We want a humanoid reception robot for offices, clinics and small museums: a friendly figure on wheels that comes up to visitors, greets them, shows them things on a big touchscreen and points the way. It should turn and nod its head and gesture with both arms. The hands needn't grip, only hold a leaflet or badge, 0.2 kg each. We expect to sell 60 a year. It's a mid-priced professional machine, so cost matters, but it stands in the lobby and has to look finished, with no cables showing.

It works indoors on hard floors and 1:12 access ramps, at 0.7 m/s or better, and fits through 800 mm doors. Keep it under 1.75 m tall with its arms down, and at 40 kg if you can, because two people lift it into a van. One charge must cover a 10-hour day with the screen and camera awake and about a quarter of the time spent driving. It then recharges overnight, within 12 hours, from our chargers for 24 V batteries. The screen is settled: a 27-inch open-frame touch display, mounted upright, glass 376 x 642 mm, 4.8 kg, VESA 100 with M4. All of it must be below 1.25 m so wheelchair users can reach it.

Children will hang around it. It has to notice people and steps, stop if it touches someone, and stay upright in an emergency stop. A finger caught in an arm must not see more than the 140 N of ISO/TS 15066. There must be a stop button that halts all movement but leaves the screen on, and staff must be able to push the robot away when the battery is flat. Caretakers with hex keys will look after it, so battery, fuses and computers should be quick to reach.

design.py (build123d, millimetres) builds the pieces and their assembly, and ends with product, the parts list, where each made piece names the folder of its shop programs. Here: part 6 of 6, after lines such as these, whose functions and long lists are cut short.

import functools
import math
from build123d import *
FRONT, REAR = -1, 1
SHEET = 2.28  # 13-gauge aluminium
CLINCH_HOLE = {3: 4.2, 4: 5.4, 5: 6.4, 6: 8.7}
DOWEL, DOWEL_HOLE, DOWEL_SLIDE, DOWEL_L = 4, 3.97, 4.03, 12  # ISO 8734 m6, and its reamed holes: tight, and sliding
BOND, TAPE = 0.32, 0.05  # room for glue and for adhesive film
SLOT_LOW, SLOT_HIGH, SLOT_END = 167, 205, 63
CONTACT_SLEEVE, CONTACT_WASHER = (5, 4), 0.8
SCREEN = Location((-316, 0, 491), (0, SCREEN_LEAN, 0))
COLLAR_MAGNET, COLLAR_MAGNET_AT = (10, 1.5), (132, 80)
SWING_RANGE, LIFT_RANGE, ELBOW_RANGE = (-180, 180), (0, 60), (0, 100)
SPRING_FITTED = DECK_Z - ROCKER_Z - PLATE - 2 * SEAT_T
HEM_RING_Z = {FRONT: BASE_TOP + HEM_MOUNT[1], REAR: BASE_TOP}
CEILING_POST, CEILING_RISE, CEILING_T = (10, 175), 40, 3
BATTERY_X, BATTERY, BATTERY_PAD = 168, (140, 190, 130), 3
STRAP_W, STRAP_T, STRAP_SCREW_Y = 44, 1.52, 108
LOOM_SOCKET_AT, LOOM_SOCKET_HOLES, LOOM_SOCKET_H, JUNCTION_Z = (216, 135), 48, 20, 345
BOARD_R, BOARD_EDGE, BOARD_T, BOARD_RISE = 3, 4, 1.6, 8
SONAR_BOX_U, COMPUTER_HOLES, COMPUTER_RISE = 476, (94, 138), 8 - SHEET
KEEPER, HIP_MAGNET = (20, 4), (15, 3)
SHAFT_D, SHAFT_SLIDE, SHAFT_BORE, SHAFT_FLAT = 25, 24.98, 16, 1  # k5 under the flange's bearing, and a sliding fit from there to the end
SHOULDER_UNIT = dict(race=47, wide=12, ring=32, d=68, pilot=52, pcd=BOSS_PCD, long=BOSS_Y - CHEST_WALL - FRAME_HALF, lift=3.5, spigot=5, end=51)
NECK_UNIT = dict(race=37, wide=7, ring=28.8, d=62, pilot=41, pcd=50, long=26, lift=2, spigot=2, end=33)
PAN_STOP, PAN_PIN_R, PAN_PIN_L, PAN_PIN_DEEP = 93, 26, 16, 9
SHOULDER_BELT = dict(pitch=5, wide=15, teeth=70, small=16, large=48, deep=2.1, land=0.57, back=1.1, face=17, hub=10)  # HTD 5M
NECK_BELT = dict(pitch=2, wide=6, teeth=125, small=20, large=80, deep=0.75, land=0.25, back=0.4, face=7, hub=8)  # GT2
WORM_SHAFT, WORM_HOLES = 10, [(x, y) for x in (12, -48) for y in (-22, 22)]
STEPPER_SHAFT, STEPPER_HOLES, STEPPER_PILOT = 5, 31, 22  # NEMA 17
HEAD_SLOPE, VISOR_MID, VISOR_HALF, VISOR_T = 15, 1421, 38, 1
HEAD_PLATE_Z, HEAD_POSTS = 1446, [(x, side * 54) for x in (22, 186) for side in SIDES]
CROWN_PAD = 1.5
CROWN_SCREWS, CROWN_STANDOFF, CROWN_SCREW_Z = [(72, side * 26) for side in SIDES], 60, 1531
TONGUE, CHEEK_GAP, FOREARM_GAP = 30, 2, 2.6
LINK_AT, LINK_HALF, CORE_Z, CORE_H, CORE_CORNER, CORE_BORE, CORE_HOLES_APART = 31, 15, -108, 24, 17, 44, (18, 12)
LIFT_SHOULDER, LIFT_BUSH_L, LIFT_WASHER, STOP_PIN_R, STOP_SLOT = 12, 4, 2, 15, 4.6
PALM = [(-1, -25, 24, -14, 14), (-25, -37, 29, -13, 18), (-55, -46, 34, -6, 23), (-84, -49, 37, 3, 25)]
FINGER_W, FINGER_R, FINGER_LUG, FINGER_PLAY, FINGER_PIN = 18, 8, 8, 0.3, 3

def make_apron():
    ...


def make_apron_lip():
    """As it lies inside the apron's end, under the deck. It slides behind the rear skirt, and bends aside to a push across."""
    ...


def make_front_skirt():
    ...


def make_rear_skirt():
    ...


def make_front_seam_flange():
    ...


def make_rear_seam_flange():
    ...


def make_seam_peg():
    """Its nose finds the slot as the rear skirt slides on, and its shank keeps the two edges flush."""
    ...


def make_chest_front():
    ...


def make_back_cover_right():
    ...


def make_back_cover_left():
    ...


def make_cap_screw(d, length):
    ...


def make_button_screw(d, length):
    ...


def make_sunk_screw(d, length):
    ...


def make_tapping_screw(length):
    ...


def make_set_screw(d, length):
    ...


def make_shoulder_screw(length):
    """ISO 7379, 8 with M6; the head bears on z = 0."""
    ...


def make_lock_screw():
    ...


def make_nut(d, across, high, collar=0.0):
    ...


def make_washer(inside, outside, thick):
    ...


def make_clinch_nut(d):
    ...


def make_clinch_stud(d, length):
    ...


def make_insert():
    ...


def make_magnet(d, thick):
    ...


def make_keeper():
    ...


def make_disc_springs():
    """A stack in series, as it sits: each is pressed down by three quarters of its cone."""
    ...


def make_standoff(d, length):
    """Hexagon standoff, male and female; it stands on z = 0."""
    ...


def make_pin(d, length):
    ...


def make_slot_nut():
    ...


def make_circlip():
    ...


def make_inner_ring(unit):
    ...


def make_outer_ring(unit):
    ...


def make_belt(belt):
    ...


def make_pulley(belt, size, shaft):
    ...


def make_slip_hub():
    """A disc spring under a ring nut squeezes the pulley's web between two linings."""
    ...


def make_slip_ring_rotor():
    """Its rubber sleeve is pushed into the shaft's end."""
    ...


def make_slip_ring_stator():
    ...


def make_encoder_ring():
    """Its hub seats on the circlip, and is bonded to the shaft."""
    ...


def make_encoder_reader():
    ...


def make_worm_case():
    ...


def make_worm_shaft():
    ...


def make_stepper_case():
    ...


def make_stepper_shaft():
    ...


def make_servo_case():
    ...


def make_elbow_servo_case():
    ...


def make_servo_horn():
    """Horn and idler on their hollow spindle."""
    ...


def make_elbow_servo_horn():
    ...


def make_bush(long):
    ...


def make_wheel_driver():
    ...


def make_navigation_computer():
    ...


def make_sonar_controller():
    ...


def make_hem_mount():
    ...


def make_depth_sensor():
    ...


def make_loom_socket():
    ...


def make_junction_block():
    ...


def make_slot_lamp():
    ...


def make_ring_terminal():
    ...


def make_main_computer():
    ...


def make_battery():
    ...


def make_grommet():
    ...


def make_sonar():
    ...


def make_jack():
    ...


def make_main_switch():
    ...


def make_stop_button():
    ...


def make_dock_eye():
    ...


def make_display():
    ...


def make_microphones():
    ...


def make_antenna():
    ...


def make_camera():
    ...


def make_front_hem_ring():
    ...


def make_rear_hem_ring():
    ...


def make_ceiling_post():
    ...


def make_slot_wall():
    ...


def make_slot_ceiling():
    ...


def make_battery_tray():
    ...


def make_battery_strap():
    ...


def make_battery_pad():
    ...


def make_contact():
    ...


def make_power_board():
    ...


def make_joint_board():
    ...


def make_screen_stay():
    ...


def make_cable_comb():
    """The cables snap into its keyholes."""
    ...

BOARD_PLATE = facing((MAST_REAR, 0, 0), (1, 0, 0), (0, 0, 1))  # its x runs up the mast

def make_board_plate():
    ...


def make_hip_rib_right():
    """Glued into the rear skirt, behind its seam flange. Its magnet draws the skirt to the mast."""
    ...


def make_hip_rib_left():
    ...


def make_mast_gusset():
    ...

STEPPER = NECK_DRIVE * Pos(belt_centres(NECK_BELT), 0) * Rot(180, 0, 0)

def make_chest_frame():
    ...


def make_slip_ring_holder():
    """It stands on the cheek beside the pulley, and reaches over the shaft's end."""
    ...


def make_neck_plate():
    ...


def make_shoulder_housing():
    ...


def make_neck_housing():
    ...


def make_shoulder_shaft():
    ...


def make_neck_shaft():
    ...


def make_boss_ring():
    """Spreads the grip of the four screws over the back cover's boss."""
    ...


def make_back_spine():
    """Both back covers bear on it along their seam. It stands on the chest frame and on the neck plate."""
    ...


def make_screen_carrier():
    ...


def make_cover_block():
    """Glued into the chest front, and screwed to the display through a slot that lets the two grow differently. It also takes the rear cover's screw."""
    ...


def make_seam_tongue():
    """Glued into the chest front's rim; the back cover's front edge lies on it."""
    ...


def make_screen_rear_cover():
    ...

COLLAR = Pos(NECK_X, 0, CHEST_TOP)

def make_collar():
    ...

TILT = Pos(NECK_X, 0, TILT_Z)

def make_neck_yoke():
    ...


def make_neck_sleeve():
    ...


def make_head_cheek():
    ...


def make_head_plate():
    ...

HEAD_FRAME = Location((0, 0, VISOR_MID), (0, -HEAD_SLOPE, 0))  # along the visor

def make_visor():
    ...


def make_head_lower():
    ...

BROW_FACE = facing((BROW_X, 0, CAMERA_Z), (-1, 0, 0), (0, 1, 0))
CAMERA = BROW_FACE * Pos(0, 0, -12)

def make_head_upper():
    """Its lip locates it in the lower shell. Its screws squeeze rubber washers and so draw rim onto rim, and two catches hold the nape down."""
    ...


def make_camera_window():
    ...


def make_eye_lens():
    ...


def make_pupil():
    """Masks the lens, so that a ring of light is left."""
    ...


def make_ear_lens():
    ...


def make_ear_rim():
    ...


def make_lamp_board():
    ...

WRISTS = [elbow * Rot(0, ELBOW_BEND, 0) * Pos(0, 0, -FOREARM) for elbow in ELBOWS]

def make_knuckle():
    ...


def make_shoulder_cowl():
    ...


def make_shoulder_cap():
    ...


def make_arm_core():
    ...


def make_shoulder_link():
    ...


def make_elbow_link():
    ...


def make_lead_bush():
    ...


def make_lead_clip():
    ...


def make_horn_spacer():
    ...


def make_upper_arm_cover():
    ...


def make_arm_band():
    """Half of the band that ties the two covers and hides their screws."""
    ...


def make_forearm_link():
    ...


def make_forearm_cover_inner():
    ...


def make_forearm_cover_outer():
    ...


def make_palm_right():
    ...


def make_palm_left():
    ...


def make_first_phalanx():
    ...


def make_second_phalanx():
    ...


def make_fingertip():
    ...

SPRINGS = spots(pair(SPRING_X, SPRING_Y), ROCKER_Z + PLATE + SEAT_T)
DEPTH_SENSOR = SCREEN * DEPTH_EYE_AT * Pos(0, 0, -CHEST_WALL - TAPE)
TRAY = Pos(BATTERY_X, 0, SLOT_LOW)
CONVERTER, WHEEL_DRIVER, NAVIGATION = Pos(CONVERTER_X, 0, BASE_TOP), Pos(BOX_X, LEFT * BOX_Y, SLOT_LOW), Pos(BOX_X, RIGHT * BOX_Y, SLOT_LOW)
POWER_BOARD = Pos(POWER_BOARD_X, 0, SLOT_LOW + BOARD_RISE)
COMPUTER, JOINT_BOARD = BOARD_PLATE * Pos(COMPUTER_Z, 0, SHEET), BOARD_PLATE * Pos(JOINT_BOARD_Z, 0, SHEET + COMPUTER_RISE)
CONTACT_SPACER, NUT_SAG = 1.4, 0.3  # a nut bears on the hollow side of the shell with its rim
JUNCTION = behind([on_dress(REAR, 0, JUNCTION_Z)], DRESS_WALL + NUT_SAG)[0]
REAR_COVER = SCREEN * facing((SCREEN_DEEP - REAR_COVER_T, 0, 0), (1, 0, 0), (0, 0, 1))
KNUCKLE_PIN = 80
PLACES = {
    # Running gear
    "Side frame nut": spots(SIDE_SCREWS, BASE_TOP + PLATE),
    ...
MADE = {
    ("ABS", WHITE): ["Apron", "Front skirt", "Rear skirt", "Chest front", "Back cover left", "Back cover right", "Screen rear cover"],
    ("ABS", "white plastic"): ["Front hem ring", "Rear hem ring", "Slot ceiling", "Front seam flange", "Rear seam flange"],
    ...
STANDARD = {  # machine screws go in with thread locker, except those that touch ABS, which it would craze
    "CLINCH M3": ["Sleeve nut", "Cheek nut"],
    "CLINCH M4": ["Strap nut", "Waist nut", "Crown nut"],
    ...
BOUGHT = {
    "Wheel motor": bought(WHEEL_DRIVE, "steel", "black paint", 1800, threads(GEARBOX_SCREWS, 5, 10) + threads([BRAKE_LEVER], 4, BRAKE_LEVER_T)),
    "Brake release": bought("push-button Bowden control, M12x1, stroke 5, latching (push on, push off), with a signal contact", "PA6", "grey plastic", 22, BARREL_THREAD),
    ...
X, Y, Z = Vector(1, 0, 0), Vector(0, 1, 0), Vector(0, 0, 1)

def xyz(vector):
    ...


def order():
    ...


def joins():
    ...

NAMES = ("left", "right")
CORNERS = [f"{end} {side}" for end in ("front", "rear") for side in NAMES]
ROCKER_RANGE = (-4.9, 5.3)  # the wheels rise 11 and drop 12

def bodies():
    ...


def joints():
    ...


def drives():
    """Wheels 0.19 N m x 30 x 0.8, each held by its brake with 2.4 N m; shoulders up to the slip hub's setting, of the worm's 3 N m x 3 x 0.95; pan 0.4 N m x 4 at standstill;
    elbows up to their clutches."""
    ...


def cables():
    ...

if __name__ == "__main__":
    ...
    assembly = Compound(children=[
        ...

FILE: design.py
        *[place * make_mast_gusset() for place in PLACES["Mast gusset"]],  # Mast gusset
        *[place * make_slot_nut() for place in PLACES["Slot nut"]],  # Slot nut
        *[place * make_button_screw(5, 8) for place in PLACES["Gusset screw"]],  # Gusset screw
        *[place * make_button_screw(5, 12) for place in PLACES["Deck screw"]],  # Deck screw
        *[place * make_cable_comb() for place in PLACES["Cable comb"]],  # Cable comb
        *[place * make_button_screw(5, 10) for place in PLACES["Comb screw"]],  # Comb screw
        TRAY * make_battery_tray(),  # Battery tray-1
        TRAY * Pos(0, 0, STRAP_T) * make_battery(),  # Battery-1
        TRAY * Pos(0, 0, STRAP_T + BATTERY[2] - 1) * make_battery_pad(),  # Battery pad-1
        TRAY * Pos(0, 0, STRAP_T) * make_battery_strap(),  # Battery strap-1
        *[place * make_clinch_nut(4) for place in PLACES["Strap nut"]],  # Strap nut
        *[place * make_button_screw(4, 10) for place in PLACES["Strap screw"]],  # Strap screw
        WHEEL_DRIVER * make_wheel_driver(),  # Wheel driver-1
        NAVIGATION * make_navigation_computer(),  # Navigation computer-1
        *[place * make_button_screw(3, 6) for place in PLACES["Case screw"]],  # Case screw
        *[place * make_standoff(3, BOARD_RISE) for place in PLACES["Board standoff"]],  # Board standoff
        POWER_BOARD * make_power_board(),  # Power board-1
        JOINT_BOARD * make_joint_board(),  # Joint board-1
        *[place * make_button_screw(3, 6) for place in PLACES["Board screw"]],  # Board screw
        BOARD_PLATE * make_board_plate(),  # Board plate-1
        *[place * make_button_screw(5, 8) for place in PLACES["Board plate screw"]],  # Board plate screw
        COMPUTER * make_main_computer(),  # Main computer-1
        *[place * make_washer(3, CLINCH_HOLE[3], COMPUTER_RISE + SHEET) for place in PLACES["Computer standoff"]],  # Computer standoff
        *[place * make_button_screw(3, 6) for place in PLACES["Computer screw"]],  # Computer screw
        *[place * make_sonar_controller() for place in PLACES["Sonar controller"]],  # Sonar controller
        *[place * make_washer(3, CLINCH_HOLE[3], COMPUTER_RISE + SHEET) for place in PLACES["Controller standoff"]],  # Controller standoff
        *[place * make_button_screw(3, 6) for place in PLACES["Controller screw"]],  # Controller screw
        Pos(*LOOM_SOCKET_AT, SLOT_LOW) * make_loom_socket(),  # Loom socket-1
        *[place * make_button_screw(3, 6) for place in PLACES["Loom socket screw"]],  # Loom socket screw
        Pos(0, 0, SLOT_LOW) * make_slot_wall(),  # Slot wall-1
        *[place * make_button_screw(3, 6) for place in PLACES["Slot wall screw"]],  # Slot wall screw
        *[place * make_slot_lamp() for place in PLACES["Slot lamp"]],  # Slot lamp
        *[place * make_ceiling_post() for place in PLACES["Ceiling post"]],  # Ceiling post
        *[place * make_button_screw(5, 12) for place in PLACES["Ceiling post screw"]],  # Ceiling post screw
        Pos(0, 0, SLOT_LOW + CEILING_RISE) * make_slot_ceiling(),  # Slot ceiling-1
        *[place * make_button_screw(5, 12) for place in PLACES["Ceiling screw"]],  # Ceiling screw
        Location() * make_apron(),  # Apron-1
        *[place * make_apron_lip() for place in PLACES["Apron lip"]],  # Apron lip
        Location() * make_front_skirt(),  # Front skirt-1
        Location() * make_rear_skirt(),  # Rear skirt-1
        *[place * make_front_seam_flange() for place in PLACES["Front seam flange"]],  # Front seam flange
        *[place * make_rear_seam_flange() for place in PLACES["Rear seam flange"]],  # Rear seam flange
        *[place * make_seam_peg() for place in PLACES["Seam peg"]],  # Seam peg
        Pos(0, 0, HEM_RING_Z[FRONT]) * make_front_hem_ring(),  # Front hem ring-1
        Pos(0, 0, HEM_RING_Z[REAR]) * make_rear_hem_ring(),  # Rear hem ring-1
        *[place * make_hem_mount() for place in PLACES["Hem mount"]],  # Hem mount
        *[place * make_washer(4.3, 9, 0.8) for place in PLACES["Hem washer"]],  # Hem washer
        *[place * make_button_screw(4, 12) for place in PLACES["Hem ring screw"]],  # Hem ring screw
        *[place * make_button_screw(4, 8) for place in PLACES["Hem screw"]],  # Hem screw
        *[place * make_pin(DOWEL, DOWEL_L) for place in PLACES["Hem peg"]],  # Hem peg
        *[place * make_clinch_nut(5) for place in PLACES["Skirt nut"]],  # Skirt nut
        *[place * make_button_screw(5, 10) for place in PLACES["Skirt screw"]],  # Skirt screw
        JUNCTION * make_junction_block(),  # Junction block-1
        Location() * make_hip_rib_left(),  # Hip rib left-1
        Location() * make_hip_rib_right(),  # Hip rib right-1
        *[place * make_magnet(*HIP_MAGNET) for place in PLACES["Hip magnet"]],  # Hip magnet
        *[place * make_keeper() for place in PLACES["Keeper"]],  # Keeper
        *[place * make_grommet() for place in PLACES["Grommet"]],  # Grommet
        *[place * make_clinch_nut(4) for place in PLACES["Waist nut"]],  # Waist nut
        *[place * make_button_screw(4, 10) for place in PLACES["Waist screw"]],  # Waist screw
        *[place * make_sonar() for place in PLACES["Skirt sonar"]],  # Skirt sonar
        *[place * make_stop_button() for place in PLACES["Stop button"]],  # Stop button
        *[place * make_main_switch() for place in PLACES["Main switch"]],  # Main switch
        *[place * make_washer(22, 28, 3.5) for place in PLACES["Panel nut"]],  # Panel nut
        *[place * make_dock_eye() for place in PLACES["Dock receiver"]],  # Dock receiver
        *[place * make_jack() for place in PLACES["Charging jack"]],  # Charging jack
        *[place * make_nut(8, 10, 2) for place in PLACES["Jack nut"]],  # Jack nut
        *[place * make_washer(CONTACT_SLEEVE[0], 9, CONTACT_SPACER) for place in PLACES["Contact spacer"]],  # Contact spacer
        *[place * make_washer(3.2, *CONTACT_SLEEVE) for place in PLACES["Contact sleeve"]],  # Contact sleeve
        *[place * make_contact() for place in PLACES["Charging contact"]],  # Charging contact
        *[place * make_sunk_screw(3, 16) for place in PLACES["Contact screw"]],  # Contact screw
        *[place * make_washer(3.2, 9, CONTACT_WASHER) for place in PLACES["Contact washer"]],  # Contact washer
        *[place * make_ring_terminal() for place in PLACES["Ring terminal"]],  # Ring terminal
        *[place * make_washer(3.2, 7, CONTACT_WASHER) for place in PLACES["Contact lock washer"]],  # Contact lock washer
        *[place * make_nut(3, 5.5, 2.4) for place in PLACES["Contact nut"]],  # Contact nut
        Location() * make_chest_frame(),  # Chest frame-1
        *[place * make_shoulder_housing() for place in PLACES["Shoulder housing"]],  # Shoulder housing
        *[place * make_button_screw(4, 10) for place in PLACES["Shoulder housing screw"]],  # Shoulder housing screw
        *[place * make_outer_ring(SHOULDER_UNIT) for place in PLACES["Shoulder bearing outer"]],  # Shoulder bearing outer
        *[place * make_inner_ring(SHOULDER_UNIT) for place in PLACES["Shoulder bearing inner"]],  # Shoulder bearing inner
        *[place * make_shoulder_shaft() for place in PLACES["Shoulder shaft"]],  # Shoulder shaft
        *[place * make_circlip() for place in PLACES["Shoulder circlip"]],  # Shoulder circlip
        *[place * make_encoder_ring() for place in PLACES["Shoulder encoder ring"]],  # Shoulder encoder ring
        *[place * make_pulley(SHOULDER_BELT, "large", SHAFT_D) for place in PLACES["Shoulder pulley"]],  # Shoulder pulley
        *[place * make_slip_hub() for place in PLACES["Slip hub"]],  # Slip hub
        *[place * make_set_screw(4, 6) for place in PLACES["Shoulder pulley screw"]],  # Shoulder pulley screw
        *[place * make_set_screw(4, 10) for place in PLACES["Shoulder dog screw"]],  # Shoulder dog screw
        *[place * make_pin(DOWEL, DOWEL_L) for place in PLACES["Flange dowel"]],  # Flange dowel
        *[place * make_slip_ring_rotor() for place in PLACES["Slip ring rotor"]],  # Slip ring rotor
        *[place * make_slip_ring_stator() for place in PLACES["Slip ring stator"]],  # Slip ring stator
        *[place * make_slip_ring_holder() for place in PLACES["Slip ring holder"]],  # Slip ring holder
        *[place * make_tapping_screw(13) for place in PLACES["Holder screw"]],  # Holder screw
        *[place * make_pulley(SHOULDER_BELT, "small", WORM_SHAFT) for place in PLACES["Shoulder pinion"]],  # Shoulder pinion
        *[place * make_set_screw(4, 6) for place in PLACES["Shoulder pinion screw"]],  # Shoulder pinion screw
        *[place * make_belt(SHOULDER_BELT) for place in PLACES["Shoulder belt"]],  # Shoulder belt
        *[place * make_worm_case() for place in PLACES["Shoulder motor"]],  # Shoulder motor
        *[place * make_worm_shaft() for place in PLACES["Shoulder motor shaft"]],  # Shoulder motor shaft
        *[place * make_button_screw(5, 10) for place in PLACES["Shoulder motor screw"]],  # Shoulder motor screw
        Location() * make_neck_plate(),  # Neck plate-1
        *[place * make_clinch_nut(5) for place in PLACES["Neck plate nut"]],  # Neck plate nut
        *[place * make_button_screw(5, 10) for place in PLACES["Neck plate screw"]],  # Neck plate screw
        *[place * make_neck_housing() for place in PLACES["Neck housing"]],  # Neck housing
        *[place * make_button_screw(4, 10) for place in PLACES["Neck housing screw"]],  # Neck housing screw
        *[place * make_outer_ring(NECK_UNIT) for place in PLACES["Neck bearing outer"]],  # Neck bearing outer
        *[place * make_inner_ring(NECK_UNIT) for place in PLACES["Neck bearing inner"]],  # Neck bearing inner
        *[place * make_neck_shaft() for place in PLACES["Neck shaft"]],  # Neck shaft
        *[place * make_pin(DOWEL, PAN_PIN_L) for place in PLACES["Pan stop pin"]],  # Pan stop pin
        *[place * make_pin(DOWEL, PAN_PIN_L) for place in PLACES["Pan dog pin"]],  # Pan dog pin
        *[place * make_circlip() for place in PLACES["Neck circlip"]],  # Neck circlip
        *[place * make_encoder_ring() for place in PLACES["Neck encoder ring"]],  # Neck encoder ring
        *[place * make_pulley(NECK_BELT, "large", SHAFT_D) for place in PLACES["Neck pulley"]],  # Neck pulley
        *[place * make_set_screw(4, 6) for place in PLACES["Neck pulley screw"]],  # Neck pulley screw
        *[place * make_pulley(NECK_BELT, "small", STEPPER_SHAFT) for place in PLACES["Neck pinion"]],  # Neck pinion
        *[place * make_set_screw(3, 5) for place in PLACES["Neck pinion screw"]],  # Neck pinion screw
        *[place * make_belt(NECK_BELT) for place in PLACES["Neck belt"]],  # Neck belt
        STEPPER * make_stepper_case(),  # Neck motor-1
        *[place * make_stepper_shaft() for place in PLACES["Neck motor shaft"]],  # Neck motor shaft
        *[place * make_button_screw(3, 6) for place in PLACES["Neck motor screw"]],  # Neck motor screw
        *[place * make_encoder_reader() for place in PLACES["Encoder reader"]],  # Encoder reader
        *[place * make_button_screw(3, 16) for place in PLACES["Reader screw"]],  # Reader screw
        SCREEN * make_chest_front(),  # Chest front-1
        SCREEN * make_display(),  # Display-1
        *[place * make_sonar() for place in PLACES["Chest sonar"]],  # Chest sonar
        *[place * make_microphones() for place in PLACES["Microphone bar"]],  # Microphone bar
        *[place * make_antenna() for place in PLACES["Antenna"]],  # Antenna
        DEPTH_SENSOR * make_depth_sensor(),  # Depth sensor-1
        SCREEN * make_screen_carrier(),  # Screen carrier-1
        *[place * make_button_screw(4, 10) for place in PLACES["Display screw"]],  # Display screw
        *[place * make_clinch_nut(5) for place in PLACES["Lug nut"]],  # Lug nut
        *[place * make_button_screw(5, 10) for place in PLACES["Lug screw"]],  # Lug screw
        *[place * make_clinch_stud(5, 10) for place in PLACES["Stay stud"]],  # Stay stud
        *[place * make_screen_stay() for place in PLACES["Screen stay"]],  # Screen stay
        *[place * make_sunk_screw(5, 50) for place in PLACES["Stay screw"]],  # Stay screw
        *[place * make_cover_block() for place in PLACES["Cover block"]],  # Cover block
        *[place * make_washer(4.3, 9, 0.8) for place in PLACES["Bezel washer"]],  # Bezel washer
        *[place * make_button_screw(4, 12) for place in PLACES["Bezel screw"]],  # Bezel screw
        *[place * make_seam_tongue() for place in PLACES["Seam tongue"]],  # Seam tongue
        REAR_COVER * make_screen_rear_cover(),  # Screen rear cover-1
        *[place * make_tapping_screw(9.5) for place in PLACES["Rear cover screw"]],  # Rear cover screw
        SCREEN * make_back_cover_left(),  # Back cover left-1
        SCREEN * make_back_cover_right(),  # Back cover right-1
        *[place * make_boss_ring() for place in PLACES["Boss ring"]],  # Boss ring
        *[place * make_button_screw(3, 10) for place in PLACES["Back cover screw"]],  # Back cover screw
        Location() * make_back_spine(),  # Back spine-1
        *[place * make_tapping_screw(13) for place in PLACES["Spine screw"]],  # Spine screw
        *[place * make_insert() for place in PLACES["Spine insert"]],  # Spine insert
        *[place * make_sunk_screw(3, 8) for place in PLACES["Seam screw"]],  # Seam screw
        COLLAR * make_collar(),  # Collar-1
        *[place * make_magnet(*COLLAR_MAGNET) for place in PLACES["Cover magnet"]],  # Cover magnet
        *[place * make_magnet(*COLLAR_MAGNET) for place in PLACES["Collar magnet"]],  # Collar magnet
        TILT * make_neck_yoke(),  # Neck yoke-1
        *[place * make_button_screw(4, 8) for place in PLACES["Yoke screw"]],  # Yoke screw
        TILT * make_servo_case(),  # Tilt servo-1
        TILT * make_servo_horn(),  # Tilt servo horn-1
        *[place * make_button_screw(3, 8) for place in PLACES["Tilt servo screw"]],  # Tilt servo screw
        TILT * make_neck_sleeve(),  # Neck sleeve-1
        *[place * make_clinch_nut(3) for place in PLACES["Sleeve nut"]],  # Sleeve nut
        *[place * make_button_screw(3, 16) for place in PLACES["Sleeve screw"]],  # Sleeve screw
        *[place * make_head_cheek() for place in PLACES["Head cheek"]],  # Head cheek
        *[place * make_button_screw(3, 6) for place in PLACES["Cheek screw"]],  # Cheek screw
        Pos(0, 0, HEAD_PLATE_Z) * make_head_plate(),  # Head plate-1
        *[place * make_clinch_nut(3) for place in PLACES["Cheek nut"]],  # Cheek nut
        *[place * make_button_screw(3, 6) for place in PLACES["Head plate screw"]],  # Head plate screw
        HEAD_FRAME * make_head_lower(),  # Head lower-1
        *[place * make_tapping_screw(9.5) for place in PLACES["Head post screw"]],  # Head post screw
        *[place * make_lamp_board() for place in PLACES["Lamp board"]],  # Lamp board
        *[place * make_tapping_screw(9.5) for place in PLACES["Lamp screw"]],  # Lamp screw
        Location() * make_visor(),  # Visor-1
        *[place * make_eye_lens() for place in PLACES["Eye lens"]],  # Eye lens
        *[place * make_pupil() for place in PLACES["Pupil"]],  # Pupil
        *[place * make_ear_rim() for place in PLACES["Ear rim"]],  # Ear rim
        *[place * make_ear_lens() for place in PLACES["Ear lens"]],  # Ear lens
        *[place * make_clinch_nut(4) for place in PLACES["Crown nut"]],  # Crown nut
        *[place * make_standoff(4, CROWN_STANDOFF) for place in PLACES["Crown standoff"]],  # Crown standoff
        *[place * make_washer(4.3, 10, CROWN_PAD) for place in PLACES["Crown washer"]],  # Crown washer
        HEAD_FRAME * make_head_upper(),  # Head upper-1

        *[place * make_button_screw(4, 30) for place in PLACES["Crown screw"]],  # Crown screw
        CAMERA * make_camera(),  # Camera-1
        *[place * make_tapping_screw(9.5) for place in PLACES["Camera screw"]],  # Camera screw
        BROW_FACE * Pos(0, 0, -VISOR_T - TAPE) * make_camera_window(),  # Camera window-1
        *[place * make_shoulder_cowl() for place in PLACES["Shoulder cowl"]],  # Shoulder cowl
        *[place * make_knuckle() for place in PLACES["Knuckle"]],  # Knuckle
        *[place * make_button_screw(3, 6) for place in PLACES["Cowl screw"]],  # Cowl screw
        *[place * make_cap_screw(4, 16) for place in PLACES["Knuckle screw"]],  # Knuckle screw
        *[place * make_shoulder_cap() for place in PLACES["Shoulder cap"]],  # Shoulder cap
        *[place * make_cap_screw(3, 20) for place in PLACES["Cap screw"]],  # Cap screw
        *[place * make_pin(DOWEL, DOWEL_L) for place in PLACES["Stop pin"]],  # Stop pin
        *[place * make_lock_screw() for place in PLACES["Lock screw"]],  # Lock screw
        *[place * make_washer(8.4, 24, LINK_AT - TONGUE) for place in PLACES["Friction washer"]],  # Friction washer
        *[place * make_shoulder_screw(LIFT_SHOULDER) for place in PLACES["Lift screw"]],  # Lift screw
        *[place * make_disc_springs() for place in PLACES["Disc spring"]],  # Disc spring
        *[place * make_washer(8.2, 16, LIFT_WASHER) for place in PLACES["Lift washer"]],  # Lift washer
        *[place * make_bush(LIFT_BUSH_L) for place in PLACES["Lift bush"]],  # Lift bush
        *[place * make_shoulder_link() for place in PLACES["Shoulder link"]],  # Shoulder link
        *[place * make_arm_core() for place in PLACES["Arm core"]],  # Arm core
        *[place * make_button_screw(4, 10) for place in PLACES["Core screw"]],  # Core screw
        *[place * make_pin(DOWEL, DOWEL_L) for place in PLACES["Core dowel"]],  # Core dowel
        *[place * make_elbow_link() for place in PLACES["Elbow link"]],  # Elbow link
        *[place * make_lead_bush() for place in PLACES["Lead bush"]],  # Lead bush
        *[place * make_lead_clip() for place in PLACES["Lead clip"]],  # Lead clip
        *[place * make_button_screw(4, 6) for place in PLACES["Lead clip screw"]],  # Lead clip screw
        *[place * make_upper_arm_cover() for place in PLACES["Upper arm cover"]],  # Upper arm cover
        *[place * make_button_screw(3, 8) for place in PLACES["Arm cover screw"]],  # Arm cover screw
        *[place * make_arm_band() for place in PLACES["Arm band"]],  # Arm band
        *[place * make_elbow_servo_case() for place in PLACES["Elbow servo"]],  # Elbow servo
        *[place * make_elbow_servo_horn() for place in PLACES["Elbow servo horn"]],  # Elbow servo horn
        *[place * make_horn_spacer() for place in PLACES["Horn spacer"]],  # Horn spacer
        *[place * make_button_screw(3, 10) for place in PLACES["Horn screw"]],  # Horn screw
        *[place * make_forearm_link() for place in PLACES["Forearm link"]],  # Forearm link
        *[place * make_button_screw(3, 8) for place in PLACES["Forearm link screw"]],  # Forearm link screw
        *[place * make_forearm_cover_inner() for place in PLACES["Forearm cover inner"]],  # Forearm cover inner
        *[place * make_forearm_cover_outer() for place in PLACES["Forearm cover outer"]],  # Forearm cover outer
        *[place * make_button_screw(3, 10) for place in PLACES["Forearm cover screw"]],  # Forearm cover screw
        *[place * make_tapping_screw(13) for place in PLACES["Tie screw"]],  # Tie screw
        WRISTS[0] * make_palm_left(),  # Palm left-1
        WRISTS[1] * make_palm_right(),  # Palm right-1
        *[place * make_tapping_screw(9.5) for place in PLACES["Tang screw"]],  # Tang screw
        *[place * make_first_phalanx() for place in PLACES["First phalanx"]],  # First phalanx
        *[place * make_second_phalanx() for place in PLACES["Second phalanx"]],  # Second phalanx
        *[place * make_fingertip() for place in PLACES["Fingertip"]],  # Fingertip
        *[place * make_pin(FINGER_PIN, FINGER_W) for place in PLACES["Finger pin"]],  # Finger pin
        *[place * make_pin(FINGER_PIN, FINGER_W) for place in PLACES["Thumb pin"]],  # Thumb pin
        *[place * make_pin(FINGER_PIN, KNUCKLE_PIN) for place in PLACES["Knuckle pin"]],  # Knuckle pin
    ])

    product = {
        "name": "Humanoid reception robot",
        "yearly": 60,
        "pieces": {
            **{name: {"folder": name.lower().replace(" ", "_"), "material": material, "finish": finish} for (material, finish), names in MADE.items() for name in names},
            **{name: {"bought": standard} for standard, names in STANDARD.items() for name in names},
            **BOUGHT,
        },
        "bodies": bodies(),
        "joins": joins(),
        "joints": joints(),
        "stops": [
            *({"joint": "rocker", "at": angle, "between": ["Rocker-1", stop]} for angle, stop in zip(ROCKER_RANGE, ("Rocker stop screw-1", "Rocker stop-1"))),
            *({"joint": f"{side} shoulder lift", "at": angle, "between": [f"Shoulder link-{2 * n}", f"Stop pin-{2 * n}"]} for n, side in enumerate(NAMES, 1) for angle in LIFT_RANGE),
        ],
        "couples": [
            {"follows": "neck motor", "drive": "head pan", "between": ["Neck pinion-1", "Neck pulley-1"], "belt": "Neck belt-1"},
            *({"follows": f"{side} shoulder motor", "drive": f"{side} shoulder swing", "between": [f"Shoulder pinion-{n}", f"Shoulder pulley-{n}"], "belt": f"Shoulder belt-{n}"} for n, side in enumerate(NAMES, 1)),
        ],
        "rolls": {
            "along": [-1, 0, 0],
            "wheels": [[f"{side} wheel", f"Wheel-{n}"] for n, side in enumerate(NAMES, 1)] + [[f"{corner} castor", f"Castor wheel-{n}"] for n, corner in enumerate(CORNERS, 1)],
        },
        "springs": [
            {"copy": f"Rocker spring-{n}", "from": ["rocker", xyz(place.position)], "to": ["chassis", xyz(place.position + Z * SPRING_FITTED)]} for n, place in enumerate(SPRINGS, 1)
        ],
        "drives": drives(),
        "tools": [{"on": f"Palm {side}-1", "at": xyz((wrist * Pos(0, 0, PALM[-1][0])).position), "payload_kg": 0.2} for side, wrist in zip(NAMES, WRISTS)],
        "cables": cables(),
        "order": order(),
        "show": [
            {"move": {"roll": 400}, "seconds": 1.2},  # it drives only with its arms down
            {"light": True, "move": {"head pan": 50, "head tilt": 5}, "seconds": 0.9},
            {"move": {"left shoulder swing": 130, "left elbow": 60, "right shoulder swing": 30, "right elbow": 55, "head tilt": 20}, "seconds": 1.3},
            {"move": {"left elbow": -10, "head pan": 0, "head tilt": -10}, "seconds": 0.6},
            {"move": {"left shoulder swing": 0, "left elbow": 0, "right shoulder swing": 80, "right elbow": -25, "head pan": -50, "head tilt": 10}, "seconds": 1.3},
            {"move": {"right shoulder swing": 0, "right elbow": 0, "head pan": 0, "head tilt": 0}, "seconds": 0.9},
            {"move": {"roll": 700}, "seconds": 1.1},
        ],
        "spec": {"size": [None, None, 1550], "grams": 40000, "volts": 24, "run_hours": 10, "mates": [["Screen carrier-1", "VESA 100"]]},
    }
